Hand-over note after the visit to the integrator

The customer equips broiler houses with monitoring gear and will install this for one poultry company, house by house. They need a small four-wheeled mobile robot that drives round a house by itself among the birds, four or five times a day, and maps temperature, humidity, carbon dioxide and ammonia. They expect to take 60 a year.

What they asked for:
- It fits in 400 x 340 x 370 mm (length, width, height). The height is set by the drinker lines. It turns round inside an aisle 500 mm wide.
- It weighs 6 kg at most, so that one person can lift it over the door board.
- It patrols at 0.3 m/s and reaches 2 m/s on level litter when sent to a spot. It climbs a 10 degree door ramp fully loaded and clears litter ridges 30 mm high.
- It works for one hour on a charge. The site has 12 V chargers.
- It carries 1 kg of the integrator's own instruments, held by M4 screws.
- It samples air 200 to 300 mm above the litter and reads its temperature within 1 K.
- It sees walls and posts all round, sends a picture of the way ahead, and uses the mobile network and the house's wireless LAN.
- Running straight into a post or wall at patrol speed does no damage and stops the drives. A hand may lean with 100 N on its back or on its highest point.
- A person can strike a stop control from above. Releasing it must not restart the robot.
- The house air reaches 35 °C and is damp, dusty and full of ammonia. Protection is IP53.
- The integrator opens the robot in farm workshops to load software and change parts, so the electronics must be within reach from above with hand tools.

**Design reasoning**

**What litter, ramp and aisle demand**

1. *Load cases.* I plan on 4.8 kg plus 1 kg of instruments: 5.8 kg, 57 N, or 14 N a wheel. On the ramp, with an assumed rolling resistance of 0.15 in litter, the robot needs 57 x (sin 10° + 0.15) = 18 N. On wheels of 136 mm that is 18 x 0.068 / 4 = 0.31 N m each. The aisle is a harder limit than the box, because a 400 x 340 body has a diagonal of 525 mm.

2. *Steering by the two sides.* Front wheels steered 30 degrees would each sweep 59 mm to either side of their centre. Within 340 mm of width that leaves a body only about 105 mm wide between them, and the robot still could not turn on the spot. Two driven wheels and a castor would turn, but the castor ploughs into litter. So all four wheels are driven and fixed, and the robot skids round. A short wheelbase (156) and a wide track (244) keep the skid torque low, at an assumed friction of 0.8: 14.2 N x 0.8 x 78/122 x 0.068 m = 0.49 N m a wheel.

3. *Four 9 V, 20 W gearmotors, 30:1.* Each gives 0.4 N m continuously and 0.75 N m at the bridges' limit of 4 A, against 0.31 on the ramp and 0.49 in a turn. A wheel turns at 330 rpm free and at 235 at rated torque. Level litter takes 57 x 0.15 x 0.068 / 4 = 0.15 N m, which leaves about 295 rpm, or 2.1 m/s. The pack falls to 9 V as it empties, and a 12 V winding would then turn even a free wheel at only 330 x 9 / 12 = 248 rpm, or 1.8 m/s. The 9 V winding draws a third more current, 2.3 A at rated torque. With the limit at 4 A, four motors take 16 A and the electronics 2 A, within the 20 A of fuse and main switch. From a fuller pack the bridges give the motors 9 V on average.

**Keeping wheel loads out of the gearboxes**

4. *A stub axle in its own bearings.* The gearbox shaft ends 24 mm short of the hub plate in the dished rim, so it cannot carry the wheel directly. An aluminium stub axle runs in two sealed 6800 bearings, 19.9 mm apart, in a turned housing that reaches into the rim. The outer bearing lies within 0.5 mm of the tyre's middle. A skid force of 11 N at the tread adds 11 x 68 / 19.9 = 38 N to each bearing, which is little for this size. The motor's D-shaft slides in the axle and passes torque only. A lip seal keeps litter dust out.

5. *One set of screws.* Four M3 x 10 pass through the housing flange (2.8) and the tub wall (4.4) and enter the gearbox by 2.8 mm.

**Where the heavy pack goes**

6. *Low, between the motor pairs.* The 12 V 24 Ah pack (80 x 140 x 75) weighs 1.4 kg. Laid over the gearboxes it would sit 40 mm higher and bring the robot to about 369 mm, with nothing left under the drinkers. At its mean of 11.1 V it holds 266 Wh, or 2.5 h at 105 W, so a missed charge does not cost the next round.

**A body that radio passes through**

7. *Printed resin.* A folded aluminium body would shield the antennas, which are stuck inside the end walls. Moulds for pieces this large are not justified at 60 a year. Resin printing also gives bosses, filter pockets and motor cradles in the same piece. Walls are 2 mm, the tub's floor and wheel-well walls 2.5. The wheel arches have a radius of 75, which leaves 7 mm round the tyres.

8. *A deck on ribs.* Two ribs, 16 mm deep with the skin, run between the cover's side walls, 190 mm apart. A hand over one of them gives 100 x 190 / 4 = 4.8 N m. With 30 mm of skin acting, the section modulus is 136 mm³ and the stress 35 MPa. The instruments screw to four M4 inserts, 51.5 x 100 apart.

**One tower for scanner, camera and air**

9. *Height.* A scanner in the nose would see only forwards. On a tower it scans at 314 mm, above the deck and a load up to 120 mm tall. A roof on three posts takes the leaning hand. The camera looks out of the tower's front at 244 mm.

10. *Air is measured first and cools afterwards.* A fan draws house air through a louvre and felt filter, centred 239 mm up, and over the sensor board. Only then does the air pass the electronics and motors and leave under nose and tail. The thermometer sits on a narrow finger of the board, away from the board's heat. At an estimated 2.2 l/s, 18 W of electronics warm the air by 18 / (1.2 x 1005 x 0.0022) = 7 K.

**Bumping and stopping**

11. *A sprung plate.* A 5 mm acetal plate stands on four rubber buffers sunk in the nose, together about 110 N/mm (estimate). A wall at 0.3 m/s brings 0.26 J, which gives 240 N and 2.2 mm. The plate has 4 mm before it meets the cover's edge. Two sealed switches behind it halt the drives.

12. *Stop button.* A 40 mm mushroom head on the left wing opens the motor relay. The relay closes again only when the controller is told to arm it.

**Leads**

13. Motor leads rise between tray and wall to keyed plugs. The tower's leads hang in loops long enough for the cover to lie beside the tub while still plugged in. A grille keeps them out of the computer's fan. No lead crosses a turning joint.

**Making**
- Resin printing, then paint: tub, deck and tower shells, tower plate, scanner cap, nose plate, rear panel, louvre cover. Threads are bonded stainless inserts.
- Turned aluminium: stub axles, bearing housings, screw sleeves.
- Laser-cut and bent aluminium, 1.52 mm: tray, battery strap, camera bracket.
- Cut flat from sheet: bumper plate, camera window, gaskets, pads, filters.
- Circuit boards, made to order: drive board, air sensor board.
- Bought: gearmotors, wheel sets, bearings, seals, pack, computer, converter, modem, scanner, camera, fan, switches, buffers, plugs.

**Assembly**
1. Bond the inserts into the tub; fit tail filter, charge diode, antennas and bumper switches.
2. Build each hub on the bench. The outer bearing is pressed on the axle and the inner one into the housing, so no press force crosses the balls.
3. Set each hub on its spigot and pin, slide the gearmotor along its cradle, and screw both up.
4. Fit nose filter, nose plate, buffers, bumper, stop button and the wired rear panel.
5. Strap in the pack; add the loaded tray and plug it in.
6. Build scanner and camera on the tower plate; glue the two shells, fit them out and close the tower.
7. Plug in the tower's three plugs, screw the cover down with eight M6, and mount the wheels.

For service, the eight screws free the cover, and the tray then lies open from above. One M4 screw frees a wheel, and four M3 free the inlet filter.

**Against the brief**
- Size: met, 352 x 301 x 329 mm over screw heads, dust cap and tyre ribs.
- Aisle: met, the turning circle is 421 mm.
- Mass: not shown yet. It is an estimated 4.8 kg, but a full tally of fittings may come nearer 5.5 of the 6 allowed, so that tally must be finished before release and the first unit is weighed.
- Speed: 2 m/s not shown yet; by calculation 2.1 m/s until the pack is down to 9 V. Leads and bridges may then take 9 x (295 - 281) / 330 = 0.4 V before the speed drops below 2 m/s. That 5% rests on an assumed resistance, which has to be measured; above 0.21 the gearing must change.
- Ramp: met by calculation, 0.31 of 0.4 N m. Both sums assume the litter's resistance.
- Ridges: met, 37 mm clear.
- Running time: met, 2.5 h at 105 W from a 12 V pack. Whether the site's chargers keep to the pack's 12.6 V has to be asked.
- Instruments: 1 kg on M4, met.
- Air height: met, 239 mm. Temperature within 1 K: to be tested.
- View all round: missed behind the three guard posts, which hide at least 11 degrees each; clear elsewhere. Before setting off or reversing, the controller turns the robot 60 degrees, half the posts' spacing, and merges both scans. The integrator must say whether that suffices on the move. Picture and both radio links: met.
- Bump: met by estimate against a wall. A post at mid-plate also bends the plate and uses about 3.9 of the 4 mm, and one near the plate's end may use all of it, so the plate must also be thicker, and posts on it are to be tested. Missed for a post beside the plate, which covers 190 of 301 mm: one that meets a wing or tyre opens no switch and does not stop the drives. The plate must span all 301 mm, with more buffers and switches at its ends, which widens the turning circle to about 482 mm, and 1.6 mm more for each millimetre of added thickness. That leaves less than 9 mm a side in the aisle, so turning there on litter is then to be tested. What carries the end buffers has to be worked out: 140 mm from the middle, the wings' skin lies 47 mm behind the plate.
- Hand on the back: missed at the tail, which reaches 80 mm behind the rear axle: beyond 47 x 93 / 100 = 44 mm the hand tips the robot, so the tail must be shorter. Over a rib the stress is 35 MPa; the resin's limit and the skin between the ribs are still to be worked out, then tested. Hand on the guard: missed without instruments aboard, since 100 N acts 40 mm ahead of the front axle and its 4.0 N m outweigh the robot's 47 x 0.063 = 3.0 N m, with its mass an estimated 15 mm ahead of the middle, so it tips forward. The tower must move back, at the deck's expense; how far has to be worked out, from 10 mm for a hand on the roof's middle to some 50 mm for one at its front edge. None of this, nor the wider and thicker bumper plate, is in the model that follows, and all of it holds up its release. The guard's bending is to be tested, since its roof clears the scanner by only 3.5 mm.
- Stop control: met on the level.
- 35 °C, ammonia and IP53: to be tested. Computer, converter and modem are varnished and screws stainless. The drive board must be varnished too, and the motors' heat, some 40 W at rated torque, added to the 7 K.
- Workshop access: met for the electronics on the tray. The scanner and camera come off with the tower plate, whose screws are reached from below with the cover off. The fan's screws are reached through the air intake, behind the sensor board. Scanner, camera, fan and sensor board thus miss the need; the tower must open from above and let all four out that way.

Trade-offs still open:
- Above about 0.55 m/s a crash into a wall uses up the bumper's travel and can break the nose. The controller must slow down for what the scanner sees, still to be proved.
- The controller limits braking to 0.3 N m a wheel to keep the tail down. That is 4 x 0.3 / 0.068 = 18 N, and the litter's drag adds 7 N; at the mass's estimated height of 0.11 m they make 2.7 N m, against 3.0 from the weight. So close, the centre of mass must be measured first. Stopping from 2 m/s can then take 0.7 m. The stop button's relay brakes past the controller, so its resistor has 2 ohm: at 2 m/s the motors, less two diodes, drive (7.7 - 1.4) / (2 + 0.3) = 2.7 A through it, an estimated 0.25 N m a wheel. Below 0.37 m/s the diodes block it; what then holds the robot on the ramp has to be worked out.
- A clogged inlet filter lets the inside run hot, an estimated 27 K above the house. At 35 °C that makes 62 °C, too hot for lithium-ion cells, so the pack cuts out at 60 °C, their usual limit, even if the robot then stands among the birds. A temperature warning must bring it home earlier.
- Instruments taller than about 28 mm stand before the air intake and may warm or block it. Their height must be agreed, or the intake moved.

design.py (build123d, millimetres) builds the pieces and their assembly, and ends with product, the parts list, where each made piece names the folder of its shop programs. Its other words: bodies: what moves as one, the first standing still; joins: how the copies of a body hold; joints: a tree, each at 0 in the pose drawn; rolls: how it runs on the floor; cables: drawn only; order: each copy with the way it comes from, and how far; show: about six seconds of the product at work; along: threaded on before the wire is fixed; carries: the load of its use; yearly: how many are made in a year; spec: the ratings, loads, sizes and flows of such a product; drives: what moves each axis; tools: tool points with their payload; tolerances: datums, sizes and fits that matter, by piece. Part 1 of 3:

FILE: design.py
"""A skid-steered robot that surveys the air in poultry houses. x points forward, y to its left, z up."""

import math
from functools import cache

from build123d import *


# Running gear
AXLE_X, AXLE_Z, TRACK = 78, 68, 244
WHEEL_PHASES = [(12, 21), (-2, 1), (12, 21), (-2, 1)]

# Tub
TAIL, NOSE, BELLY, SEAM = -156, 176.5, 37, 167
TAIL_CUT_X, TAIL_CUT_Z = 21, 26
NOSE_KNEE, NOSE_SLOPE, CHIN_R = 99.5, 26.5, 5
WELL_Y, WING_Y, SHOULDER_R, BLEND_R = 88, 147, 50, 20
WING_TAIL, WING_NOSE = -113, 120  # the wings' sides are straight between these
ARCH_R, LIP_R = 75, 5
WING_TIP_Z = 54  # the front wing ends one wall thick, short of a feather edge
WALL, FLOOR = 2, 2.5
HATCH_X, HATCH_L, HATCH_W, HATCH_R, HATCH_RIM = 10, 275, 153, 5, 4
GASKET_T, GASKET_W, GROOVE_DEPTH, GROOVE_W, GROOVE_LAND = 3, 3, 2, 4, 1.5
M3_CLEAR, M3_COARSE, M3_SINK, M3_NUT = 3.4, 3.6, 6.9, (5.5, 2.4)
PLAY, CURL_PLAY, GLUE_GAP = 0.3, 0.5, 0.15  # between printed pieces, at each end of the shell, and across a bonded seat
# The knurled inserts that are bonded in: diameter and length, then the flange that stops each one flush
INSERTS = {3: (4.6, 5, 6.4, 0.6), 4: (5.6, 6, 7.6, 0.6), 6: (8.7, 8, 10.6, 0.8)}
INSERT_DEPTH, BOSS_D, BOSS_H, LEAD_IN = {3: 6.5, 4: 7.5, 6: 11}, 9, 8, 0.5  # the boss is that of an M3 insert
WEB_SOLID = (5.6, 32)  # where the two arches come closest, the wing is solid
STOP_AT, STOP_Z, STOP_HEAD, STOP_THREAD, STOP_NUT = (74, 119), 176, 40, 16, 19  # the stop button stands on the left wing, beside the tower
PLINTH_D, PLINTH_BORE, PLINTH_FOOT, PLINTH_T, PANEL_NUT_T = 28, 23, 150, 3, 3

# Shell and tower
SHELL_Y, DECK, CURL_R, SIDE_R, CURL_END = 97, 187.5, 40, 20, 146.5
LAP_X, LAP_L, LAP_STEP = 15, 8, 0.3
SCREW_X, SCREW_PITCH, SCREW_Y, SCREW_SEAT, SCREW_RECESS = -129, 90.5, 89, 177.5, 11
SLEEVE_D, SLEEVE_BORE, SLEEVE_FLANGE = 9, 7, (10.6, 0.8)  # the screws clamp metal, not the print
SLEEVE_L = SCREW_SEAT - SEAM + SLEEVE_FLANGE[1]
DECK_RIBS, DECK_RIB_H, PAYLOAD_Y, PAYLOAD_BOSS = (-90, SCREW_X + SCREW_PITCH), 14, 50, (11, 9.5)  # the payload is screwed down at the ribs
TOWER_X, TOWER_L, TOWER_W, TOWER_R, ROOT_R, TOWER_TOP = 101, 114, 100, 20, 20, 274
TOWER_FLANGE_W, TOWER_FLANGE_T, TOWER_SCREWS = 9, 5, (84, 70)
CAP_PROUD, PLATE_T, CAP_H = 2, 5, 27
PLATE_TOP = TOWER_TOP + PLATE_T
PAD_H, CAP_GAP, GUARD_RING_D, GUARD_RING_T = 2, 0.2, 92, 3  # the plate's screw holes stand on pads, above the water that runs off it
CEILING, PAD_TOP = PLATE_TOP - WALL, PLATE_TOP + PAD_H
ROOF_D, ROOF_T, ROOF_TOP, POST_W, POST_T, POST_ANGLE = 85, 2.5, 329, 7.5, 3.5, 55.5
LIDAR_X, LIDAR_D, LIDAR_TOP = 118, 68, 323
LIDAR_BASE_D, LIDAR_FOOT, LIDAR_BASE_TOP, LIDAR_SCREWS = 74, 286, 302, (44, 44)
LIDAR_LEAD_X, LIDAR_WAY, LIDAR_COLLAR_W, LIDAR_SOCKET_DEPTH = 104, (12, 20, 3), 4, 4.5  # a USB plug passes through the way
LIDAR_COLLAR_TOP = LIDAR_FOOT - GROOVE_DEPTH
SPIGOT_H, BUSH_D, LEAD_D = 3, 12, 3.5  # a signal plug passes through the grommet's hole
CAMERA_Z, CAMERA_X, CAMERA_HOLES, WINDOW_D, WINDOW_T, WINDOW_CLEAR = 244, 118, 28, 28, 2, 22
HANGER_W, HANGER_FOOT, HANGER_HOLES, HANGER_WINDOW = 38, 20, [(13, -11), (13, 11)], (14, 10)  # the camera bracket
HANGER_DROP = CEILING - CAMERA_Z
HANGER_L = HANGER_DROP + HANGER_W / 2
CHAMBER_Z, CHAMBER, CHAMBER_NOTCH, CHAMBER_DEPTH = 239, (48, 46), 7, 30
LOUVRE_W, LOUVRE_H, LOUVRE_T, LOUVRE_SCREWS, LOUVRE_KEY = 58, 56, 3, (49, 47), (6, 1.5)
SLAT_PITCH, SLAT_GAP, SLAT_FALL, SLAT_LENGTHS = 6.2, 4, 2.5, (34, 44, 44, 44, 44, 44, 34)
INLET_FILTER, FILTER_T, FILTER_RIM = (53, 51), 2, 1.5  # a rim keeps each filter off its slots, so that all of it passes air
INLET_DEPTH = LOUVRE_T + FILTER_RIM + FILTER_T - PLAY
AIR_BOARD, AIR_BOARD_UP, AIR_BOARD_DEPTH, AIR_BOARD_HOLES, AIR_LEAD_DEPTH = (41, 29), 0.5, 20, [(-16, -10), (16, -10)], 16
FINGER_W, FINGER_ROOT, FINGER_TIP, FINGER_GAP = 4, -8, 17, 3  # it holds the thermometer away from the board's heat
FAN, FAN_T, FAN_HOLES, FAN_MOUTH, FAN_PILOT, FAN_LEDGE = 40, 20, 32, 37, 3.1, 6  # the 40 mm fan's standard face
TAPPING = (3.9, 9.5)  # the fan's screws

# Plates at nose and tail
NOSE_PLATE_W, NOSE_PLATE_L, NOSE_PLATE_T, NOSE_VENT_Y, NOSE_SCREWS = 160, 65, 3, -35, (140, 36)
NOSE_FILTER, NOSE_OPENING, NOSE_RELIEF, TAIL_FILTER, TAIL_OPENING = (110, 40), (104, 34), 1, (104, 24), (98, 19)
VENT_W, VENT_L, VENT_PITCH = 3, 42, 6.5
PANEL_Z, PANEL_W, PANEL_H, PANEL_T, PANEL_BEVEL = 110, 160, 50, 5, 3
PANEL_PLUG, PANEL_PLUG_T, PANEL_SCREWS, COLLAR_H = (126, 31), 7, (146, 28), 16  # plug and collar keep the gasket's faces straight
SOCKET_SCREWS, SOCKET_FLANGE, SOCKET_BODY, SOCKET_MOUTH = 25, (34, 16, 2.5), (16, 8.3, 12), (13.8, 6.6, 7.5)  # the XT60 panel socket
SOCKET_GASKET_T, SOCKET_SQUEEZE, SOCKET_NUT_DEPTH = 1, 0.2, 2
DUST_CAP, CAP_TAB, CAP_SQUEEZE, TETHER_L, TETHER_W, TETHER_STUD, SCOOP_D = (18, 9.5, 1), 25, 0.1, 30, 4, 3, 18
SOCKET_AT, SWITCH_AT, FUSE_AT, BUTTON_THREAD, FUSE_THREAD = 22, -32, -54, 19, 12
DIODE, DIODE_AT = (40, 16, 6), (5, 76)  # between charge socket and pack, on the tail's wall
BUMPER_Z, BUMPER_W, BUMPER_H, BUMPER_T, BUMPER_R = 120, 190, 62, 5, 10
SPACER_D, STAND_OFF, SPACER_PITCH, SPACER_UP = 11, 6.5, (120, 26), 3
SPACER_L, SPACER_END, SPACER_POCKET, BUMPER_HOLE = 15, 1, 13, 4.5  # the spacers are rubber buffers, sunk in the nose
SPACER_SUNK = SPACER_L - STAND_OFF
FEELER_Y, FEELER_THREAD, FEELER_NUT = 45, 8, (10, 2)  # the bumper presses two switches, beside its lower right and upper left buffers
NOSE_RIB_H, NOSE_RIB_T = 14, 3  # behind the bumper's bosses

# Wheel drive; sizes along an axle count from the middle of the robot
GEARBOX_D, GEARBOX_DROP, GEARBOX_CIRCLE, GEARBOX_PILOT = 37, 7, 31, 12  # the 37 mm gearmotor's standard face
MOTOR_L, SHAFT_D, SHAFT_L, SHAFT_FLAT, SHAFT_FLAT_L = 68, 6, 22, 2.5, 12
GEARBOX_L, MOTOR_D, MOTOR_WALL, GEARBOX_TAP = 24, 33, 4.4, 3.5
MOTOR_FACE = WELL_Y - MOTOR_WALL
GUSSET_T, GUSSET_TOP, SADDLE_Y, CLOCK_PIN, CLOCK_PIN_D = 3, 90, 32, (8, 17), 3
BEARING_BORE, BEARING_D, BEARING_W, BEARING_RING_D, SEAL_BORE, SEAL_W = 10, 19, 5, 12.9, 12, 3  # 6800 bearings and a 12 x 19 x 3 seal
BEARING_SEAT, STUB_SHANK = BEARING_D - 0.01, BEARING_BORE - 0.01  # the inner bearing is pressed into the housing, M7, and slides on the axle, g6
BEARING_SLIDE, STUB_SEAT = BEARING_D + 0.01, BEARING_BORE + 0.005  # the outer one slides in the housing, H7, and is pressed onto the axle, k6
BEARING_YS = (99.1, 119)  # the tyre's middle lies over the outer one
SEAL_Y = BEARING_YS[1] + BEARING_W
HOUSING_D, HOUSING_FLANGE, HOUSING_SPIGOT, HOUSING_LAND, HOUSING_RELIEF = 24, (50, 2.8), (23, 4), 17, 19.4
HOUSING_L = SEAL_Y + SEAL_W + 0.8 - WELL_Y
CIRCLIP_D, CIRCLIP_GROOVE, CIRCLIP_T = 9.6, 1.1, 1  # DIN 471 for a shaft of 10
STUB_Y, STUB_COLLAR_D, STUB_COLLAR_Y, STUB_LEAD = 97, 14, 128.3, 1.2
STUB_BORE, STUB_BORE_PLAY, STUB_PILOT, STUB_TAP, STUB_DRILL = 9, 0.03, (4.9, 18), 10.5, 13.5  # the pilot's far end takes the broach's chips
HEX_AF, HEX_PLAY, HEX_L = 12, 0.15, 6.5  # the 12 mm hexagon of model-truck wheels
HUB_D, HUB_T, HUB_CIRCLE, EDGE_BREAK = 21, 6, 16.2, 0.4

# Rim and tyre
RIM_W, RIM_D, RIM_STEP_D, RIM_STEP, FLANGE_T = 52, 64.5, 62, 0.5, 2
BEAD_D, BEAD_PLAY, BARREL_D = 56, 0.1, 53.6  # the 2.2 inch bead seat
LIP_D, SPOKE_RING_D, DISH_D, RECESS_D, AXLE_HOLE = 58.5, 53, 38.5, 11.5, 4.5
LIP_DEPTH, SPOKE_DEPTH, DISH_DEPTH, WEB_DEPTH, BOLT_SEAT_DEPTH, BOLT_RECESS, BOLT_HOLE = 3, 5.5, 8, 12.5, 9.5, 5, 2.7
SPOKES, SPOKE_ROOT_W, SPOKE_TIP_W, SPOKE_ROOT_R, WINDOW_R = 6, 8.8, 6.8, 8, 24.8
WINDOW_CORNERS, WINDOW_SLOPE_R, CREASE = (1.7, 0.4), 26.2, 0.3  # a window's corners at hub and rim; the fine line along each spoke
WEB_Y = TRACK / 2 + RIM_W / 2 - WEB_DEPTH
STUB_L = WEB_Y - STUB_Y
TYRE_D, CARCASS_D, TYRE_W, TYRE_WALL, TYRE_SHOULDER = 136, 129, 54, 1.8, 10.5
LUGS, LUG_ROOT_R, RIB_R, RIB_L, RIB_W, RIB_H, RIB_PAIR, RIB_DRAFT = 18, 57, 48.5, 10, 3.4, 1.4, 7.4, 20
# A lug's outline at its top and at its root: round the tread, across it
LUG_TOP = [(-1.5, 28), (-2.5, 19), (12, -2), (17, 1.5), (4, 20), (1.5, 25.5), (1.5, 28)]
LUG_ROOT = [(-1.5, 28), (-7, 16.5), (4.5, -4), (19.5, 2.5), (8.5, 21), (1.5, 26), (1.5, 28)]
SIPES, SIPE_W = (5, 10, 15), 1.5

# Battery and electronics
BATTERY, BATTERY_PAD, PAD_SQUEEZED, FENCE_PLAY, FENCE_H = (80, 140, 75), (34, 24), 2, 1, 16
BATTERY_Z = BELLY + FLOOR + PAD_SQUEEZED
PACK_SOCKET = (-48, 38, 48)
STRAP_T, STRAP_W, STRAP_INSIDE, STRAP_SCREW_X, STRAP_END, STRAP_HOLE = 1.52, 24, 82, 52, 58, 3.8
STRAP_FOOT_Z, STRAP_TOP_Z = BELLY + FLOOR + BOSS_H, BATTERY_Z + BATTERY[2] + PAD_SQUEEZED
TRAY_Z, TRAY_T, TRAY_L, TRAY_W, TRAY_LIP, SHEET_CORNER = 126, 1.52, 250, 150, 10, 3
TRAY_PINS, TRAY_PIN_D = [(-105, -70), (105, -70)], 3
TRAY_SCREWS = [(x, y) for x in (-114, -48, 48, 114) for y in (-70, 70)]
TRAY_WINDOWS = [(-88, 0, 38, 92), (-39, 0, 38, 92), (82, 0, 62, 70), (17, 30, 26, 34), (17, -30, 26, 30)]
TRAY_WINDOWS += [(x, side * y, length, width) for x, y, length, width in ((-88, 60, 32, 16), (82, 56, 40, 24)) for side in (-1, 1)]
STANDOFF_L, STANDOFF_D, BOARD_T, BOARD_R = 8, 4.2, 1.6, 2
BOARD_Z = TRAY_Z + STANDOFF_L
DRIVE_BOARD, DRIVE_BOARD_AT, DRIVE_BOARD_HOLES = (110, 120), (-63, 0), [(x, y) for x in (-50, 0, 50) for y in (-55, 55)]
MOTOR_SOCKETS = [(-25, -53), (25, -53), (-25, 53), (25, 53)]
SUPPLY_SOCKET, HULL_SOCKET, CONVERTER_SOCKET, LINK_SOCKET, TOWER_SOCKET = (-47, 31), (2.5, 44), (-47, 4), (50, -30), (50, 30)
VH_PIN_Y, PH_PIN_Y, PLUG_SEAT, XT60_SEAT = 1.4, 0.5, 3, 11.7  # where the plugs sit in the board's sockets
COMPUTER, COMPUTER_AT, COMPUTER_HOLES = (100, 80), (82, 0), (86, 58)
GRILLE_LIFT, GRILLE_T, GRILLE_SLOT, GRILLE_PITCH, GRILLE_SLOTS, GRILLE_BAR = 1.5, 1, 2.2, 3, 4, 1.5  # keeps the tower's leads out of the computer's fan
CONVERTER, CONVERTER_AT, CONVERTER_HOLES = (56, 42), (17, 30), (48, 34)
MODEM, MODEM_AT, MODEM_HOLES = (52, 42), (17, -30), (44, 34)
USB_SHELL, USB_MOULD, USB_PAIRS, USB_LEVELS, USB_DEPTH = (12, 4.5, 12), (16, 8, 20), (-13, 5), (3.6, 12.1), 9  # USB type A
POWER_WIRE, MOTOR_LEAD, CLIP_H, BEND = 3.6, 6.5, 5.5, 3  # 2.5 mm2 silicone wire; 6 x 0.5 mm2; from a clip's foot to its cable; a lead's bend radius in diameters

STAND = (Align.CENTER, Align.CENTER, Align.MIN)
HANG = (Align.CENTER, Align.CENTER, Align.MAX)
CUT = Mode.SUBTRACT


def sin(degrees):
    return math.sin(math.radians(degrees))


def cos(degrees):
    return math.cos(math.radians(degrees))


def corners(pitch, at=(0, 0)):
    """The four points of a rectangular pattern."""
    return [(at[0] + i * pitch[0] / 2, at[1] + j * pitch[1] / 2) for i in (-1, 1) for j in (-1, 1)]


def places(frame, points, z=0):
    return [frame * Pos(x, y, z) for x, y in points]


def lifted(seats, height):
    return [seat * Pos(0, 0, height) for seat in seats]


# Frames: z points out of the face that a piece is fastened to
FLIP = Rot(180, 0, 0)
AXLES = [Pos(x, 0, AXLE_Z) * Rot(0, 0, turn) * Rot(90, 0, 0) for turn in (0, 180) for x in (-AXLE_X, AXLE_X)]
NOSE_FACE = Location(Plane((NOSE, 0, NOSE_KNEE), (0, 1, 0), (cos(NOSE_SLOPE), 0, -sin(NOSE_SLOPE))))
TAIL_SLOPE = Location(Plane((TAIL + TAIL_CUT_X / 2, 0, BELLY + TAIL_CUT_Z / 2), (0, -1, 0), (-TAIL_CUT_Z, 0, -TAIL_CUT_X)))
PANEL_FACE = Location(Plane((TAIL, 0, PANEL_Z), (0, -1, 0), (-1, 0, 0)))
BUMPER_FACE = Location(Plane((NOSE, 0, BUMPER_Z), (0, 1, 0), (1, 0, 0)))
LOUVRE_FACE = Location(Plane((TOWER_X - TOWER_L / 2, 0, CHAMBER_Z), (0, -1, 0), (-1, 0, 0)))
WINDOW_FACE = Location(Plane((TOWER_X + TOWER_L / 2, 0, CAMERA_Z), (0, 1, 0), (1, 0, 0)))
CAMERA_FACE = Location(Plane((CAMERA_X, 0, CAMERA_Z), (0, 1, 0), (1, 0, 0)))
FAN_FACE = LOUVRE_FACE * Pos(0, 0, -CHAMBER_DEPTH - WALL - FAN_T)
AIR_BOARD_FACE = LOUVRE_FACE * Pos(0, AIR_BOARD_UP, -AIR_BOARD_DEPTH)
AIR_BUSH = LOUVRE_FACE * Pos(0, -CHAMBER[1] / 2 - WALL, -AIR_LEAD_DEPTH) * Rot(90, 0, 0)
SOCKET_FACE = PANEL_FACE * Pos(SOCKET_AT, 0, PANEL_T)
FEELER_FACES = places(BUMPER_FACE, [(way * FEELER_Y, SPACER_UP + way * SPACER_PITCH[1] / 2) for way in (-1, 1)])
STOP_FACE = Pos(*STOP_AT, STOP_Z)

# Screw seats
GEARBOX_THREADS = [(GEARBOX_CIRCLE / 2 * cos(a), GEARBOX_CIRCLE / 2 * sin(a) - GEARBOX_DROP) for a in range(180, 540, 60)]
GEARBOX_HOLES = GEARBOX_THREADS[:4]  # the other two lie under the bearing housing's tube
MOTOR_SEATS = [seat for axle in AXLES for seat in places(axle, GEARBOX_HOLES, WELL_Y + HOUSING_FLANGE[1])]
PAYLOAD_SEATS = [Pos(x, y, DECK) for x in DECK_RIBS for y in (-PAYLOAD_Y, PAYLOAD_Y)]
SHELL_SEATS = [Pos(SCREW_X + k * SCREW_PITCH, y, SEAM) for k in range(4) for y in (-SCREW_Y, SCREW_Y)]
TRAY_SEATS = places(Pos(), TRAY_SCREWS, TRAY_Z)
STRAP_SEATS = [Pos(x, 0, STRAP_FOOT_Z) for x in (-STRAP_SCREW_X, STRAP_SCREW_X)]
NOSE_SEATS = places(NOSE_FACE, corners(NOSE_SCREWS, (0, NOSE_VENT_Y)))
FAN_SEATS = places(LOUVRE_FACE, corners((FAN_HOLES, FAN_HOLES))[1::2], -CHAMBER_DEPTH)
PANEL_SEATS = places(PANEL_FACE, corners(PANEL_SCREWS))
SOCKET_HOLES = [(-SOCKET_SCREWS / 2, 0), (SOCKET_SCREWS / 2, 0)]
SOCKET_SEATS = places(SOCKET_FACE, SOCKET_HOLES)
BUMPER_HOLES = corners(SPACER_PITCH, (0, SPACER_UP))
BUMPER_SEATS = places(BUMPER_FACE, BUMPER_HOLES, -SPACER_SUNK)
LOUVRE_SEATS = places(LOUVRE_FACE, corners(LOUVRE_SCREWS), -LOUVRE_T)
AIR_BOARD_SEATS = places(AIR_BOARD_FACE, AIR_BOARD_HOLES)
CAP_SEATS = [seat * FLIP for seat in places(Pos(TOWER_X, 0), corners(TOWER_SCREWS), PAD_TOP)]
LIDAR_SEATS = [seat * FLIP for seat in places(Pos(LIDAR_X, 0), corners(LIDAR_SCREWS), CEILING)]
HANGER_SEATS = [seat * FLIP for seat in places(Pos(CAMERA_X - STRAP_T, 0), HANGER_HOLES, CEILING)]
STANDOFFS = [(DRIVE_BOARD_AT[0] + x, y) for x, y in DRIVE_BOARD_HOLES] + corners(COMPUTER_HOLES[::-1], COMPUTER_AT)
STANDOFFS += corners(CONVERTER_HOLES[::-1], CONVERTER_AT) + corners(MODEM_HOLES[::-1], MODEM_AT)
HUB_BOLTS = [(HUB_CIRCLE / 2 * cos(k * 360 / SPOKES), HUB_CIRCLE / 2 * sin(k * 360 / SPOKES)) for k in range(SPOKES)]

# The panel's opening, and the inner edge of each gasket's groove: length, width, corner
SHELL_GROOVE = (HATCH_L + 2 * GROOVE_LAND, HATCH_W + 2 * GROOVE_LAND, HATCH_R + GROOVE_LAND)
TOWER_GROOVE = tuple(size - k * (TOWER_FLANGE_W - GROOVE_LAND) for size, k in ((TOWER_L, 2), (TOWER_W, 2), (TOWER_R, 1)))
PANEL_OPENING = (PANEL_PLUG[0] + 2 * PLAY, PANEL_PLUG[1] + 2 * PLAY, 3)
PANEL_GROOVE = (PANEL_PLUG[0] + 2 * GROOVE_LAND, PANEL_PLUG[1] + 2 * GROOVE_LAND, 4)


def frame_sketch(inner, start, end):
    """The band between two distances outside a rounded rectangle."""
    with BuildSketch() as band:
        RectangleRounded(inner[0] + 2 * end, inner[1] + 2 * end, inner[2] + end)
        RectangleRounded(inner[0] + 2 * start, inner[1] + 2 * start, inner[2] + start, mode=CUT)
    return band.sketch


@cache
def insert_hole(d):
    """The room for a flanged insert and its glue, below z = 0."""
    outside, _, flange, flange_t = INSERTS[d]
    with BuildPart() as hole:
        Cylinder((outside + GLUE_GAP) / 2, INSERT_DEPTH[d], align=HANG)
        Cylinder((flange + PLAY) / 2, flange_t, align=HANG)
    return hole.part


def air_way(size, notch):
    """An opening behind the louvre cover, between the bosses of its four screws."""
    with BuildSketch() as way:
        Rectangle(*size)
        with Locations(*corners(LOUVRE_SCREWS)):
            Circle(notch, mode=CUT)
    return way.sketch


def vent_sketch(rows):
    with BuildSketch() as vents:
        with GridLocations(VENT_L + 6, VENT_PITCH, 2, rows):
            SlotOverall(VENT_L, VENT_W)
    return vents.sketch


# ---------------------------------------------------------------- tub


def tub_profile(wall, floor):
    """The tub from the side, that far inside its skin."""
    knee = NOSE_KNEE + wall * math.tan(math.radians(NOSE_SLOPE / 2))
    chin = NOSE - wall - (knee - BELLY - floor) * math.tan(math.radians(NOSE_SLOPE))
    heel = BELLY + TAIL_CUT_Z + wall * math.tan(math.atan2(TAIL_CUT_X, TAIL_CUT_Z) / 2)
    toe = TAIL + wall + (heel - BELLY - floor) * TAIL_CUT_X / TAIL_CUT_Z
    with BuildSketch() as side:
        Polygon((toe, BELLY + floor), (chin, BELLY + floor), (NOSE - wall, knee), (NOSE - wall, SEAM - wall), (TAIL + wall, SEAM - wall), (TAIL + wall, heel), align=None)
        fillet(side.vertices().group_by(Axis.Y)[-1], BLEND_R - wall)
        fillet(side.vertices().group_by(Axis.Y)[0].sort_by(Axis.X)[-1], CHIN_R - wall)
    return side.sketch


@cache
def wing_core(way):
    """The rear (-1) or front (1) half of both wings, one lip radius inside their skin."""
    half, top = WING_Y - BLEND_R, WING_Y - SHOULDER_R + 1
    with BuildPart() as block:
        with BuildSketch(Plane.YZ) as shoulders:
            Rectangle(2 * half, SEAM - BLEND_R, align=(Align.CENTER, Align.MIN))
            fillet(shoulders.vertices().group_by(Axis.Y)[-1], SHOULDER_R - BLEND_R)
        extrude(amount=NOSE, both=True)
        with BuildSketch() as plan:
            ends = [(TAIL + BLEND_R, WING_TAIL), (NOSE - BLEND_R, WING_NOSE)]
            (a, b), (c, d) = [(end, side + (side - end) / (half - top)) for end, side in ends]
            Polygon((a, -top), (b, -half - 1), (d, -half - 1), (c, -top), (c, top), (d, half + 1), (b, half + 1), (a, top), align=None)
        extrude(amount=SEAM, mode=Mode.INTERSECT)
        offset(amount=BLEND_R - LIP_R, kind=Kind.ARC)
        with Locations((way * (NOSE / 2 + 2), 0, BELLY - 0.5)):
            Box(NOSE + 24, 3 * WING_Y, SEAM, align=STAND, mode=Mode.INTERSECT)
        with Locations(Pos(way * AXLE_X, 0, AXLE_Z) * Rot(90, 0, 0)):
            Cylinder(ARCH_R + LIP_R, 3 * WING_Y, mode=CUT)
    return block.part


def wing_half(way, wall):
    with BuildPart() as wing:
        add(wing_core(way))
        offset(amount=LIP_R - wall, kind=Kind.ARC)
        split(bisect_by=Plane.YZ, keep=Keep.TOP if way > 0 else Keep.BOTTOM)
    return wing.part


@cache
def tub_body(wall, floor):
    """The tub as one solid; with walls given, the room inside it."""
    with BuildPart() as body:
        add(wing_half(-1, wall))
        add(wing_half(1, wall))
        split(bisect_by=Plane.XY.offset(BELLY + floor))
        split(bisect_by=Plane(NOSE_FACE).offset(-wall), keep=Keep.BOTTOM)
        with Locations((NOSE, 0, WING_TIP_Z)):
            Box(NOSE - AXLE_X, 3 * WING_Y, WING_TIP_Z, align=HANG, mode=CUT)
        with BuildSketch(Plane.XZ):
            add(tub_profile(wall, floor))
        extrude(amount=WELL_Y - floor, both=True)
    return body.part


def motor_cradle():
    """Pad, gussets and saddle inside a wheel well's wall: they stiffen it, and clock and carry the gearmotor until it is screwed fast."""
    floor, half, back = BELLY + 1 - AXLE_Z, GEARBOX_D / 2 + PLAY, MOTOR_FACE - GEARBOX_L
    with BuildPart() as cradle:
        with Locations((0, floor, MOTOR_FACE)):
            Box(2 * (half + GUSSET_T), GUSSET_TOP - BELLY - 1, MOTOR_WALL - 1, align=(Align.CENTER, Align.MIN, Align.MIN))
        for x in (half, -half - GUSSET_T):
            with BuildSketch(Plane.YZ.offset(x)):
                Polygon((floor, back), (floor + FLOOR, back), (GUSSET_TOP - AXLE_Z, MOTOR_FACE), (floor, MOTOR_FACE), align=None)
            extrude(amount=GUSSET_T)
        with Locations((0, floor, back)):
            Box(GUSSET_T, -floor - GEARBOX_DROP - half, GEARBOX_L, align=(Align.CENTER, Align.MIN, Align.MIN))
        with BuildSketch(Plane.XY.offset(SADDLE_Y)):
            with Locations((0, floor)):
                Rectangle(24, 10, align=(Align.CENTER, Align.MIN))
            with Locations((0, -GEARBOX_DROP)):
                Circle(MOTOR_D / 2 + PLAY, mode=CUT)
        extrude(amount=WALL / 2, both=True)
    return cradle.part


def locating_pin(d, height):
    with BuildPart() as pin:
        Cylinder(d / 2, height, align=STAND)
        chamfer(pin.edges().sort_by(Axis.Z)[-1], LEAD_IN)
    return pin.part


def tub_fittings():
    """Bosses, pads and ribs inside the tub."""
    with BuildPart() as inside:
        with BuildSketch(Plane.XY.offset(SEAM - 1)):
            with Locations((HATCH_X, 0)):
                RectangleRounded(SHELL_GROOVE[0] + 14, SHELL_GROOVE[1] + 14, SHELL_GROOVE[2] + 7)
        extrude(amount=1 - HATCH_RIM)
        with Locations(*[seat * Pos(0, 0, -1) for seat in SHELL_SEATS]):
            Cylinder(8, 12, align=HANG)
        for x, y in TRAY_SCREWS + TRAY_PINS:
            way = math.copysign(1, y)
            with BuildSketch(Plane.YZ.offset(x)):
                tip, root = y - way * BOSS_D / 2, way * (WELL_Y - 1)
                Polygon((tip, TRAY_Z), (root, TRAY_Z), (root, TRAY_Z - 20), (tip, TRAY_Z - BOSS_H), align=None)
            extrude(amount=BOSS_D / 2, both=True)
        with Locations(*places(Pos(), TRAY_PINS, TRAY_Z)):
            add(locating_pin(TRAY_PIN_D, 2 * TRAY_T))
        with Locations(*AXLES):
            add(motor_cradle())
        fence = frame_sketch((BATTERY[0], BATTERY[1], 1), FENCE_PLAY, FENCE_PLAY + WALL)
        with BuildSketch(Plane.XY.offset(BELLY + 1)):
            add(fence)
            Rectangle(2 * STRAP_END, STRAP_W + 2 * FENCE_PLAY, mode=CUT)
        extrude(amount=FLOOR + FENCE_H - 1)
        with BuildSketch(Plane.XY.offset(BELLY + 1)):
            add(fence)
            with Locations(*[(way * (STRAP_SCREW_X - 2.5), 0) for way in (-1, 1)]):
                RectangleRounded(BOSS_D + 6, BOSS_D + 1, 2)
        extrude(amount=STRAP_FOOT_Z - BELLY - 1)
        with Locations(*[seat * Pos(0, 0, -1) for seat in NOSE_SEATS + PANEL_SEATS]):
            Cylinder(BOSS_D / 2, BOSS_H - 1, align=HANG)
        with Locations(*lifted(BUMPER_SEATS, SPACER_SUNK - 1)):
            Cylinder(SPACER_POCKET / 2 + WALL, SPACER_SUNK + WALL - 1, align=HANG)
        with Locations(*lifted(BUMPER_SEATS, -WALL)):
            Cone(5.5, SPACER_POCKET / 2 + WALL, INSERT_DEPTH[4], align=HANG)
        for side in (-1, 1):
            with BuildSketch(Plane.XZ.offset(side * SPACER_PITCH[0] / 2)):
                add(tub_profile(1, 1))
                with Locations((NOSE, BUMPER_Z)):
                    Rectangle(2 * NOSE_RIB_H, SEAM, mode=Mode.INTERSECT)
            extrude(amount=NOSE_RIB_T / 2, both=True)
        with Locations(NOSE_FACE * Pos(0, NOSE_VENT_Y, -1)):
            Box(NOSE_FILTER[0] + 6, NOSE_FILTER[1] + 6, 2.6, align=HANG)
        with BuildSketch(TAIL_SLOPE * Pos(0, 0, -1)):
            RectangleRounded(*TAIL_FILTER, 3)
            RectangleRounded(*TAIL_OPENING, 1, mode=CUT)
        extrude(amount=1 - WALL - FILTER_RIM)
        with BuildSketch(PANEL_FACE * Pos(0, 0, -1)):
            add(frame_sketch(PANEL_OPENING, -1, WALL))
        extrude(amount=1 - COLLAR_H)
    return inside.part


def make_tub():
    with BuildPart() as room:
        add(tub_body(WALL, FLOOR))
        with Locations(*[Pos(0, way * (WELL_Y - FLOOR), AXLE_Z) * Rot(-90 * way, 0, 0) for way in (-1, 1)]):
            Box(*WEB_SOLID, WING_Y, align=STAND, mode=CUT)
    with BuildPart() as tub:
        add(tub_body(0, 0))
        with Locations(STOP_FACE):
            Cylinder(PLINTH_D / 2, STOP_Z - PLINTH_FOOT, align=HANG)
        add(room.part, mode=CUT)
        add(tub_fittings())
        # Hatch and its gasket groove
        with BuildSketch(Plane((HATCH_X, 0, SEAM))):
            RectangleRounded(HATCH_L, HATCH_W, HATCH_R)
        extrude(amount=-HATCH_RIM - 1, mode=CUT)
        with BuildSketch(Plane((HATCH_X, 0, SEAM))):
            add(frame_sketch(SHELL_GROOVE, 0, GROOVE_W))
        extrude(amount=-GROOVE_DEPTH, mode=CUT)
        # Seats of the bearing housings
        seat = HOUSING_SPIGOT[0] / 2 + PLAY / 2
        with Locations(*lifted(AXLES, WELL_Y)):
            CounterSinkHole(seat, seat + LEAD_IN, MOTOR_WALL, 90)
            with Locations(*GEARBOX_HOLES):
                Cylinder(M3_COARSE / 2, MOTOR_WALL, align=HANG, mode=CUT)
            with Locations(CLOCK_PIN):
                add(locating_pin(CLOCK_PIN_D, HOUSING_FLANGE[1]))
        # Holes for the inserts, and pockets for the bumper's buffers
        for d, seats in ((3, TRAY_SEATS + STRAP_SEATS + NOSE_SEATS + PANEL_SEATS), (4, BUMPER_SEATS), (6, SHELL_SEATS)):
            with Locations(*seats):
                add(insert_hole(d), mode=CUT)
        with Locations(*BUMPER_SEATS):
            Cylinder(SPACER_POCKET / 2, SPACER_SUNK, align=STAND, mode=CUT)
        with Locations(*FEELER_FACES):
            Cylinder((FEELER_THREAD + PLAY) / 2, WALL, align=HANG, mode=CUT)
        # The plinth holds the stop button's nut in a hexagon
        with Locations(STOP_FACE):
            Cylinder((STOP_THREAD + PLAY) / 2, PLINTH_T, align=HANG, mode=CUT)
            with Locations((0, 0, -PLINTH_T - PANEL_NUT_T)):
                Cylinder(PLINTH_BORE / 2, STOP_Z - PLINTH_FOOT - PLINTH_T - 1, align=HANG, mode=CUT)
        with BuildSketch(STOP_FACE * Pos(0, 0, -PLINTH_T)):
            RegularPolygon((STOP_NUT + PLAY) / 2, 6, major_radius=False, rotation=30)
        extrude(amount=-PANEL_NUT_T, mode=CUT)
        # Opening for the rear panel, and the air outlets under nose and tail
        with BuildSketch(PANEL_FACE):
            RectangleRounded(*PANEL_OPENING)
        extrude(amount=-COLLAR_H, mode=CUT)
        with Locations(NOSE_FACE * Pos(0, NOSE_VENT_Y)):
            Box(NOSE_FILTER[0] + 1, NOSE_FILTER[1] + 1, FILTER_T - PLAY, align=HANG, mode=CUT)
        with BuildSketch(NOSE_FACE * Pos(0, NOSE_VENT_Y)):
            RectangleRounded(*NOSE_OPENING, 3)
        extrude(amount=-2 * WALL, mode=CUT)
        with BuildSketch(TAIL_SLOPE):
            add(vent_sketch(3))
        extrude(amount=-WALL, mode=CUT)
    return tub.part


def make_nose_plate():
    with BuildPart() as plate:
        with BuildSketch(Plane.YZ):
            bevel = math.tan(math.radians(NOSE_SLOPE))
            Polygon((-NOSE_PLATE_L, 0), (-1.6, 0), (-1.6, 1.6 * bevel), (-NOSE_PLATE_T / bevel, NOSE_PLATE_T), (-NOSE_PLATE_L, NOSE_PLATE_T), align=None)
        extrude(amount=NOSE_PLATE_W / 2, both=True)
        fillet(plate.edges().filter_by(Axis.Z).group_by(Axis.Y)[0], 4)
        with BuildSketch(Plane((0, NOSE_VENT_Y, 0))):
            add(vent_sketch(5))
        extrude(amount=NOSE_PLATE_T, mode=CUT)
        with BuildSketch(Plane((0, NOSE_VENT_Y, 0))):
            RectangleRounded(*NOSE_OPENING, 3)  # keeps the filter off the slots
        extrude(amount=NOSE_RELIEF, mode=CUT)
        with Locations(*places(Pos(), corners(NOSE_SCREWS, (0, NOSE_VENT_Y)), NOSE_PLATE_T)):
            CounterSinkHole(M3_CLEAR / 2, M3_SINK / 2, counter_sink_angle=90)
    return plate.part


def make_rear_panel():
    with BuildPart() as panel:
        Box(PANEL_W, PANEL_H, PANEL_T, align=STAND)
        chamfer(panel.edges().group_by(Axis.Z)[-1], PANEL_BEVEL)
        with BuildSketch():
            RectangleRounded(*PANEL_PLUG, 3)
        extrude(amount=-PANEL_PLUG_T)
        with BuildSketch():
            add(frame_sketch(PANEL_GROOVE, 0, GROOVE_W))
        extrude(amount=GROOVE_DEPTH, mode=CUT)
        # The main switch and the fuse lie sunk in the panel
        for x, thread in ((SWITCH_AT, BUTTON_THREAD), (FUSE_AT, FUSE_THREAD)):
            with Locations((x, 0, PANEL_T)):
                CounterBoreHole(thread / 2 + 0.2, thread / 2 + 2.5, PANEL_T - 1, PANEL_T + PANEL_PLUG_T)
        # The charge socket's flange lies flush, so that the charger's plug stands free
        socket = Plane((SOCKET_AT, 0, PANEL_T))
        with BuildSketch(socket):
            RectangleRounded(SOCKET_FLANGE[0] + 2 * PLAY, SOCKET_FLANGE[1] + 2 * PLAY, 3 + PLAY)
        extrude(amount=SOCKET_SQUEEZE - SOCKET_FLANGE[2] - SOCKET_GASKET_T, mode=CUT)
        with BuildSketch(socket):
            RectangleRounded(SOCKET_BODY[0] + PLAY, SOCKET_BODY[1] + PLAY, 1)
            with Locations(*SOCKET_HOLES):
                Circle(M3_CLEAR / 2)
        extrude(amount=-PANEL_T - PANEL_PLUG_T, mode=CUT)
        with BuildSketch(Plane((SOCKET_AT, 0, -PANEL_PLUG_T))):
            with Locations(*SOCKET_HOLES):
                RegularPolygon((M3_NUT[0] + PLAY) / 2, 6, major_radius=False, rotation=30)
        extrude(amount=SOCKET_NUT_DEPTH, mode=CUT)
        # A scoop for the finger under the dust cap's tab, and the hole for its tether
        with Locations((SOCKET_AT + CAP_TAB + 3, 0, PANEL_T)):
            Cone(SCOOP_D / 2 - 3, SCOOP_D / 2, PANEL_T - 1, align=HANG, mode=CUT)
        with Locations((SOCKET_AT - TETHER_L, 0, PANEL_T)):
            Cylinder(TETHER_STUD / 2, PANEL_T + 2, align=HANG, mode=CUT)
        with Locations(*places(Pos(), corners(PANEL_SCREWS), PANEL_T)):
            CounterSinkHole(M3_CLEAR / 2, M3_SINK / 2, counter_sink_angle=90)
    return panel.part


def bumper_outline():
    with BuildSketch() as outline:
        RectangleRounded(BUMPER_W, BUMPER_H, BUMPER_R)
        with Locations(*[(way * (BUMPER_W / 2 + 6), SPACER_UP) for way in (-1, 1)]):
            Circle(11, mode=CUT)
        fillet([v for v in outline.vertices() if abs(v.Y - SPACER_UP) < 11], 8)
        with Locations(*BUMPER_HOLES):
            Circle(BUMPER_HOLE / 2, mode=CUT)
    return outline.sketch


def make_bumper_plate():
    with BuildPart() as plate:
        extrude(bumper_outline(), amount=BUMPER_T)
    return plate.part


# ---------------------------------------------------------------- shell and tower


def shell_section(wall):
    """The shell across the robot, that far inside its skin."""
    with BuildSketch() as section:
        with Locations((0, DECK - wall)):
            Rectangle(2 * (SHELL_Y - wall), 50, align=(Align.CENTER, Align.MAX))
        fillet(section.vertices().group_by(Axis.Y)[-1], SIDE_R - wall)
    return section.sketch


@cache
def shell_body(wall):
    """Deck and tower as one solid; with a wall given, the room inside them."""
    with BuildPart() as body:
        with BuildSketch(Plane.XZ) as side:
            with Locations(((TAIL + NOSE) / 2, DECK - wall)):
                Rectangle(NOSE - TAIL + 2 * (CURL_PLAY + WALL - wall), DECK - wall - CURL_END, align=(Align.CENTER, Align.MAX))
            fillet(side.vertices().group_by(Axis.Y)[-1], CURL_R - wall)
        extrude(amount=SHELL_Y + 1, both=True)
        with BuildSketch(Plane.YZ):
            add(shell_section(wall))
        extrude(amount=2 * NOSE, both=True, mode=Mode.INTERSECT)
        with BuildSketch(Plane((TOWER_X, 0, SEAM))):
            RectangleRounded(TOWER_L - 2 * wall, TOWER_W - 2 * wall, TOWER_R - wall)
        extrude(amount=TOWER_TOP - SEAM - (TOWER_FLANGE_T if wall else 0))
        root = [e for e in body.edges() if abs(e.center().Y) < TOWER_W / 2 + 1 and abs(e.center().X - TOWER_X) < TOWER_L / 2 + 1
                and SEAM < e.center().Z < DECK + 1 and e.length < TOWER_L]
        fillet(root, ROOT_R + wall)
    return body.part


def shell_fittings():
    """Sealing flange, screw bosses and ribs under the deck."""
    with BuildPart() as inside:
        with BuildSketch(Plane((HATCH_X, 0, SEAM))):
            Rectangle(3 * NOSE, 3 * SHELL_Y)
            RectangleRounded(HATCH_L, HATCH_W, HATCH_R, mode=CUT)
        extrude(amount=WALL)
        with Locations(*SHELL_SEATS):
            Cylinder(SCREW_RECESS / 2 + WALL, DECK - SEAM, align=STAND)
        with Locations(*[(x, 0, DECK) for x in DECK_RIBS]):
            Box(WALL, 2 * SHELL_Y, WALL + DECK_RIB_H, align=HANG)
        with Locations(*PAYLOAD_SEATS):
            Cylinder(PAYLOAD_BOSS[0] / 2, PAYLOAD_BOSS[1], align=HANG)
    return inside.part


@cache
def shell():
    """The whole shell, before it is parted at the lap."""
    with BuildPart() as room:
        add(shell_body(WALL))
        add(shell_fittings(), mode=CUT)
    with BuildPart() as skin:
        add(shell_body(0))
        add(room.part, mode=CUT)
        with BuildSketch(Plane.XZ) as tub:
            with Locations(((TAIL + NOSE) / 2, SEAM)):
                Rectangle(NOSE - TAIL + 2 * CURL_PLAY, 50, align=(Align.CENTER, Align.MAX))
            fillet(tub.vertices().group_by(Axis.Y)[-1], BLEND_R)
        extrude(amount=WING_Y, both=True, mode=CUT)
        with Locations(*[seat * Pos(0, 0, DECK - SEAM) for seat in SHELL_SEATS]):
            CounterBoreHole((SLEEVE_D + GLUE_GAP) / 2, SCREW_RECESS / 2, DECK - SCREW_SEAT, DECK - SEAM)
    return skin.part


def make_deck_shell():
    with BuildPart() as deck:
        add(shell())
        split(bisect_by=Plane.YZ.offset(LAP_X), keep=Keep.BOTTOM)
        with Locations(*PAYLOAD_SEATS):
            add(insert_hole(4), mode=CUT)
        # The tongue that is glued under the tower shell
        for inset, length, bottom in ((WALL / 2, -LAP_L / 2, SEAM + WALL / 2), (WALL + GLUE_GAP, LAP_L, SEAM + WALL + PLAY)):
            with BuildSketch(Plane.YZ.offset(LAP_X)):
                add(shell_section(inset))
                add(shell_section(2 * WALL + GLUE_GAP), mode=CUT)
                with Locations((0, bottom)):
                    Rectangle(3 * SHELL_Y, 50, align=(Align.CENTER, Align.MAX), mode=CUT)
            extrude(amount=length, dir=(1, 0, 0))
    return deck.part


def tower_mouth(inset=0):
    """The opening in the tower's flange, between the lugs of its four screws."""
    with BuildSketch() as mouth:
        Rectangle(TOWER_L - 2 * (TOWER_FLANGE_W + inset), TOWER_W - 2 * (TOWER_FLANGE_W + inset))
        with Locations(*corners((TOWER_SCREWS[0] + 10, TOWER_SCREWS[1] + 10))):
            RectangleRounded(20 + 2 * inset, 20 + 2 * inset, 5 + inset, mode=CUT)
    return mouth.sketch


def louvre_outline(play):
    """The notch in its top edge lets the cover in only with its slots falling outward."""
    with BuildSketch() as outline:
        RectangleRounded(LOUVRE_W + 2 * play, LOUVRE_H + 2 * play, 4 + play)
        with Locations((0, LOUVRE_H / 2 + play)):
            Rectangle(LOUVRE_KEY[0] - 2 * play, 2 * LOUVRE_KEY[1], mode=CUT)
    return outline.sketch


def make_tower_shell():
    with BuildPart() as tower:
        add(shell())
        split(bisect_by=Plane.YZ.offset(LAP_X))
        # The band over the lap
        with BuildSketch(Plane.YZ.offset(LAP_X)):
            add(shell_section(-1))
            add(shell_section(LAP_STEP), mode=CUT)
        extrude(amount=LAP_L, dir=(1, 0, 0), mode=CUT)
        # Top flange with its lugs and gasket groove
        with BuildSketch(Plane((TOWER_X, 0, TOWER_TOP))):
            add(tower_mouth())
            with Locations(*corners(TOWER_SCREWS)):
                Circle(M3_CLEAR / 2)
        extrude(amount=-TOWER_FLANGE_T, mode=CUT)
        with BuildSketch(Plane((TOWER_X, 0, TOWER_TOP))):
            add(frame_sketch(TOWER_GROOVE, 0, GROOVE_W))
        extrude(amount=-GROOVE_DEPTH, mode=CUT)
        # Camera window in the front
        with Locations(WINDOW_FACE * Pos(0, 0, -1)):
            Cylinder(WINDOW_D / 2 + 3, WINDOW_T + 1, align=HANG)
        with Locations(WINDOW_FACE):
            CounterBoreHole(WINDOW_CLEAR / 2, WINDOW_D / 2 + PLAY, WINDOW_T, 2 * WALL + 1)
        # The air intake in the back: filter, the sensors' chamber, and behind that the fan on its ledge
        with Locations(LOUVRE_FACE * Pos(0, 0, -1)):
            Box(LOUVRE_W + 2 * WALL, LOUVRE_H + 2 * WALL, INLET_DEPTH + WALL - 1, align=HANG)
        with BuildSketch(LOUVRE_FACE * Pos(0, 0, -1)):
            RectangleRounded(CHAMBER[0] + 2 * WALL, CHAMBER[1] + 2 * WALL, 8)
        extrude(amount=1 - CHAMBER_DEPTH - WALL)
        with BuildSketch(LOUVRE_FACE * Pos(0, 0, -CHAMBER_DEPTH - WALL)):
            add(frame_sketch((FAN, FAN, 4), PLAY, PLAY + WALL))
            split(bisect_by=Plane.XZ)
        extrude(amount=-FAN_LEDGE)
        with BuildSketch(LOUVRE_FACE):
            add(louvre_outline(PLAY))
        extrude(amount=-LOUVRE_T, mode=CUT)
        with Locations(*LOUVRE_SEATS):
            Cylinder(BOSS_D / 2, BOSS_H, align=HANG)
        with BuildSketch(LOUVRE_FACE * Pos(0, 0, -LOUVRE_T)):
            add(air_way((INLET_FILTER[0] + 1, INLET_FILTER[1] + 1), BOSS_D / 2))
        extrude(amount=LOUVRE_T - INLET_DEPTH, mode=CUT)
        with BuildSketch(LOUVRE_FACE):
            add(air_way(CHAMBER, CHAMBER_NOTCH))
        extrude(amount=-CHAMBER_DEPTH, mode=CUT)
        with Locations(LOUVRE_FACE * Pos(0, 0, -CHAMBER_DEPTH)):
            Cylinder(FAN_MOUTH / 2, WALL, align=HANG, mode=CUT)
        with Locations(*FAN_SEATS):
            Cylinder(TAPPING[0] / 2 + PLAY / 2, WALL, align=HANG, mode=CUT)
        with Locations(*AIR_BOARD_SEATS):
            Cylinder(BOSS_D / 2, CHAMBER_DEPTH + WALL - AIR_BOARD_DEPTH, align=HANG)
        with Locations(*LOUVRE_SEATS, *AIR_BOARD_SEATS):
            add(insert_hole(3), mode=CUT)
        with Locations(AIR_BUSH):
            Cylinder(BUSH_D / 2, WALL, align=HANG, mode=CUT)
    return tower.part


def make_screw_sleeve():
    with BuildPart() as sleeve:
        Cylinder(SLEEVE_FLANGE[0] / 2, SLEEVE_FLANGE[1], align=STAND)
        Cylinder(SLEEVE_D / 2, SLEEVE_L, align=STAND)
        Hole(SLEEVE_BORE / 2)
    return sleeve.part

def make_louvre_cover():
    """Its slots fall outward, so that spray runs off, and the rim on its back presses the filter's edge."""
    with BuildPart() as cover:
        extrude(louvre_outline(0), amount=LOUVRE_T)
        with BuildSketch():
            add(air_way(INLET_FILTER, (BOSS_D + 1) / 2))
            add(air_way(CHAMBER, CHAMBER_NOTCH), mode=CUT)
        extrude(amount=-FILTER_RIM)
        for row, length in enumerate(SLAT_LENGTHS):
            low = (row - len(SLAT_LENGTHS) // 2) * SLAT_PITCH - SLAT_GAP / 2
            with BuildSketch(Plane.YZ):
                Polygon((low, 0), (low + SLAT_GAP, 0), (low + SLAT_GAP - SLAT_FALL, LOUVRE_T), (low - SLAT_FALL, LOUVRE_T), align=None)
            extrude(amount=length / 2, both=True, mode=CUT)
        with Locations(*places(Pos(), corners(LOUVRE_SCREWS), LOUVRE_T)):
            CounterSinkHole(M3_CLEAR / 2, M3_SINK / 2, counter_sink_angle=90)
    return cover.part


def cap_outline(inset):
    with BuildSketch() as outline:
        with Locations((TOWER_X, 0)):
            RectangleRounded(TOWER_L + 2 * (CAP_PROUD - inset), TOWER_W + 2 * (CAP_PROUD - inset), TOWER_R - inset)
    return outline.sketch


def make_tower_plate():
    with BuildPart() as plate:
        with BuildSketch(Plane.XY.offset(TOWER_TOP)):
            add(cap_outline(0))
        extrude(amount=PLATE_T)
        # The lip that centres the cap; water runs off through its gaps
        with BuildSketch(Plane.XY.offset(PLATE_TOP)):
            add(cap_outline(WALL + PLAY))
            add(cap_outline(2 * WALL + PLAY), mode=CUT)
            with Locations((TOWER_X, 0)):
                Rectangle(2 * TOWER_L, 30, mode=CUT)
        extrude(amount=PAD_H)
        # Spigot into the tower's mouth, pocket, pads and bosses
        with BuildSketch(Plane((TOWER_X, 0, TOWER_TOP))):
            add(tower_mouth(PLAY))
        extrude(amount=-SPIGOT_H)
        chamfer(plate.edges().group_by(Axis.Z)[0], LEAD_IN)
        with BuildSketch(Plane((TOWER_X, 0, CEILING))):
            add(tower_mouth(PLAY + WALL))
        extrude(amount=-PLATE_T - SPIGOT_H, mode=CUT)
        for seats, height in ((CAP_SEATS, PAD_H), (lifted(LIDAR_SEATS, CEILING - LIDAR_FOOT), LIDAR_FOOT - PLATE_TOP)):
            with Locations(*seats):
                Cylinder(BOSS_D / 2, height, align=STAND)
                Cylinder(M3_CLEAR / 2, height + PLATE_T, align=STAND, mode=CUT)
        with Locations(*HANGER_SEATS):
            Cylinder(BOSS_D / 2, BOSS_H, align=HANG)
            add(insert_hole(3), mode=CUT)
        # The lidar's lead goes down through a collar that stands above the water and is sealed against the lidar's base
        with BuildSketch(Plane((LIDAR_LEAD_X, 0, PLATE_TOP))):
            add(frame_sketch(LIDAR_WAY, 0, LIDAR_COLLAR_W))
        extrude(amount=LIDAR_COLLAR_TOP - PLATE_TOP)
        with BuildSketch(Plane((LIDAR_LEAD_X, 0, PLATE_TOP))):
            RectangleRounded(*LIDAR_WAY)
        extrude(amount=-WALL, mode=CUT)
    return plate.part


def make_lidar_cap():
    with BuildPart() as cap:
        with BuildSketch(Plane.XY.offset(PLATE_TOP + CAP_H)):
            add(cap_outline(0))
        extrude(amount=CAP_GAP - CAP_H)
        # The top is thicker under the guard's posts; the cap stands on its four bosses
        extrude(Pos(0, 0, PLATE_TOP) * cap_outline(WALL), amount=CAP_H - GUARD_RING_T, mode=CUT)
        with BuildSketch(Plane.XY.offset(PLATE_TOP)):
            add(cap_outline(WALL))
            with Locations((LIDAR_X, 0)):
                Circle(GUARD_RING_D / 2, mode=CUT)
        extrude(amount=CAP_H - WALL, mode=CUT)
        with Locations(*CAP_SEATS):
            Cylinder(BOSS_D / 2, CAP_H - PAD_H - 1, align=HANG)
            add(insert_hole(3), mode=CUT)
        with Locations((LIDAR_X, 0, PLATE_TOP + CAP_H)):
            Hole(LIDAR_D / 2 + 1.5, 2 * WALL)
        with Locations((TOWER_X - TOWER_L / 2, 0, PLATE_TOP)):
            Box(4 * WALL, 10, 1.5, align=STAND, mode=CUT)  # drain
        # Guard: three posts and a roof
        with BuildSketch(Plane((LIDAR_X - 0.5, 0, PLATE_TOP + CAP_H))):
            with PolarLocations((ROOF_D - POST_T) / 2 - 0.2, 3, POST_ANGLE):
                Rectangle(POST_T, POST_W)
        extrude(amount=ROOF_TOP - ROOF_T - PLATE_TOP - CAP_H)
        with Locations((LIDAR_X - 0.5, 0, ROOF_TOP)):
            Cylinder(ROOF_D / 2, ROOF_T, align=HANG)
    return cap.part


def make_camera_window():
    with BuildPart() as window:
        Cylinder(WINDOW_D / 2, WINDOW_T, align=STAND)
    return window.part


# ---------------------------------------------------------------- wheels, bought as 2.2 inch model-truck sets


def make_tyre():
    half = TYRE_W / 2
    with BuildPart() as lug:
        with BuildSketch(Plane.XZ):
            with BuildLine():
                Polyline((LUG_ROOT_R, half + 0.5), (LUG_ROOT_R, -half), (TYRE_D / 2, -half), (TYRE_D / 2, half - TYRE_SHOULDER))
                TangentArc((TYRE_D / 2, half - TYRE_SHOULDER), (LUG_ROOT_R, half + 0.5), tangent=(0, 1))
            make_face()
        revolve(axis=Axis.Z)
        for r, outline in ((LUG_ROOT_R - 2, LUG_ROOT), (TYRE_D / 2 + 0.5, LUG_TOP)):
            with BuildSketch(Plane.YZ.offset(r)):
                Polygon(*outline[::-1], align=None)
        loft(ruled=True, mode=Mode.INTERSECT)
        with Locations(*[(0, 0, z) for z in SIPES]):
            Cylinder(TYRE_D, SIPE_W, mode=CUT)
    with BuildSketch() as ribs:
        with PolarLocations(RIB_R, LUGS // 2):
            Rectangle(RIB_L, RIB_W)
        with PolarLocations(RIB_R, LUGS // 2, 360 / LUGS):
            Rectangle(RIB_W, RIB_PAIR)
            with GridLocations(0, RIB_PAIR, 1, 2):
                Rectangle(RIB_L, RIB_W)
    with BuildPart() as tyre:
        revolve(tyre_section(0, (BEAD_D + BEAD_PLAY) / 2), axis=Axis.Z)
        with PolarLocations(0, LUGS, 180 / LUGS):
            add(lug.part)
        with PolarLocations(0, LUGS):
            add(lug.part.mirror(Plane.XY))
        for side in (Plane.XY, Plane.XY.reverse()):
            with BuildSketch(side.offset(half)):
                add(ribs.sketch)
            extrude(amount=RIB_H, taper=RIB_DRAFT)
        revolve(tyre_section(TYRE_WALL, BEAD_D / 2 - 1), axis=Axis.Z, mode=CUT)
    return tyre.part


def tyre_section(wall, bore):
    """The carcass in a plane through the axis, that far inside its skin."""
    half, crown, bead = TYRE_W / 2 - wall, CARCASS_D / 2 - wall, RIM_W / 2 - FLANGE_T - wall
    heel, flank, shoulder = RIM_D / 2 + 0.5 + wall / 2, RIB_R - RIB_L / 2 - 1, TYRE_SHOULDER - wall
    with BuildSketch(Plane.XZ) as section:
        with BuildLine():
            Polyline((bore, 0), (bore, bead), (heel, bead))
            TangentArc((flank, half), (heel, bead), tangent=(-1, 0))
            Line((flank, half), (crown - shoulder, half))
            TangentArc((crown - shoulder, half), (crown, half - shoulder), tangent=(1, 0))
            Polyline((crown, half - shoulder), (crown, 0), (bore, 0))
        make_face()
        mirror(about=Plane.XZ)
    return section.sketch


def make_tyre_foam():
    """It carries the tread."""
    with BuildPart() as foam:
        revolve(tyre_section(TYRE_WALL, BEAD_D / 2), axis=Axis.Z)
    return foam.part


def rim_window():
    """The opening between two spokes, about the x axis; it narrows to the rim's barrel behind."""
    half, face = 180 / SPOKES, RIM_W / 2
    flank = [(r * cos(half) + w / 2 * sin(half), r * sin(half) - w / 2 * cos(half)) for r, w in ((SPOKE_ROOT_R, SPOKE_ROOT_W), (WINDOW_R, SPOKE_TIP_W))]
    spread = (flank[1][1] - flank[0][1]) / (flank[1][0] - flank[0][0])
    apex = flank[0][0] - flank[0][1] / spread
    with BuildPart() as window:
        with BuildSketch() as outline:
            Polygon((apex, 0), (apex + RIM_D, -RIM_D * spread), (apex + RIM_D, RIM_D * spread), align=None)
            Circle(WINDOW_SLOPE_R, mode=Mode.INTERSECT)
            fillet(outline.vertices().sort_by(Axis.X)[0], WINDOW_CORNERS[0])
            fillet([v for v in outline.vertices() if abs(v.Y) > SPOKE_ROOT_R], WINDOW_CORNERS[1])
        extrude(amount=face)
        with BuildSketch(Plane.XZ):
            Polygon((0, 0), (WINDOW_R, 0), (WINDOW_R, face - DISH_DEPTH), (SPOKE_RING_D / 2, face - SPOKE_DEPTH), (0, face - SPOKE_DEPTH), align=None)
        revolve(axis=Axis.Z, mode=Mode.INTERSECT)
    return window.part


def spoke_crease():
    face = RIM_W / 2
    line = [(RECESS_D / 2, face - DISH_DEPTH), (DISH_D / 2, face - SPOKE_DEPTH), (WINDOW_SLOPE_R, face - SPOKE_DEPTH)]
    with BuildPart() as crease:
        with BuildSketch(Plane.XZ):
            Polygon(*[(r, z - CREASE) for r, z in line], (WINDOW_SLOPE_R, face), (RECESS_D / 2, face), align=None)
        extrude(amount=CREASE / 2, both=True)
    return crease.part


def make_rim():
    face, bead = RIM_W / 2, RIM_W / 2 - FLANGE_T
    sink = DISH_DEPTH + (RECESS_D - AXLE_HOLE) / 2
    with BuildPart() as rim:
        with BuildSketch(Plane.XZ):
            Polygon((AXLE_HOLE / 2, face - WEB_DEPTH), (BARREL_D / 2, face - WEB_DEPTH), (BARREL_D / 2, -face), (RIM_STEP_D / 2, -face), (RIM_STEP_D / 2, -bead),
                    (BEAD_D / 2, -bead), (BEAD_D / 2, bead), (RIM_D / 2, bead), (RIM_D / 2, face - RIM_STEP), (RIM_STEP_D / 2, face - RIM_STEP), (RIM_STEP_D / 2, face),
                    (LIP_D / 2, face), (SPOKE_RING_D / 2, face - LIP_DEPTH), (SPOKE_RING_D / 2, face - SPOKE_DEPTH), (DISH_D / 2, face - SPOKE_DEPTH),
                    (RECESS_D / 2, face - DISH_DEPTH), (AXLE_HOLE / 2, face - sink), align=None)
        revolve(axis=Axis.Z)
        with PolarLocations(0, SPOKES, 180 / SPOKES):
            add(rim_window(), mode=CUT)
        with PolarLocations(0, SPOKES):
            add(spoke_crease(), mode=CUT)
        with Locations(*places(Pos(), HUB_BOLTS, face)):
            CounterBoreHole(BOLT_HOLE / 2, BOLT_RECESS / 2, BOLT_SEAT_DEPTH, WEB_DEPTH)
    return rim.part
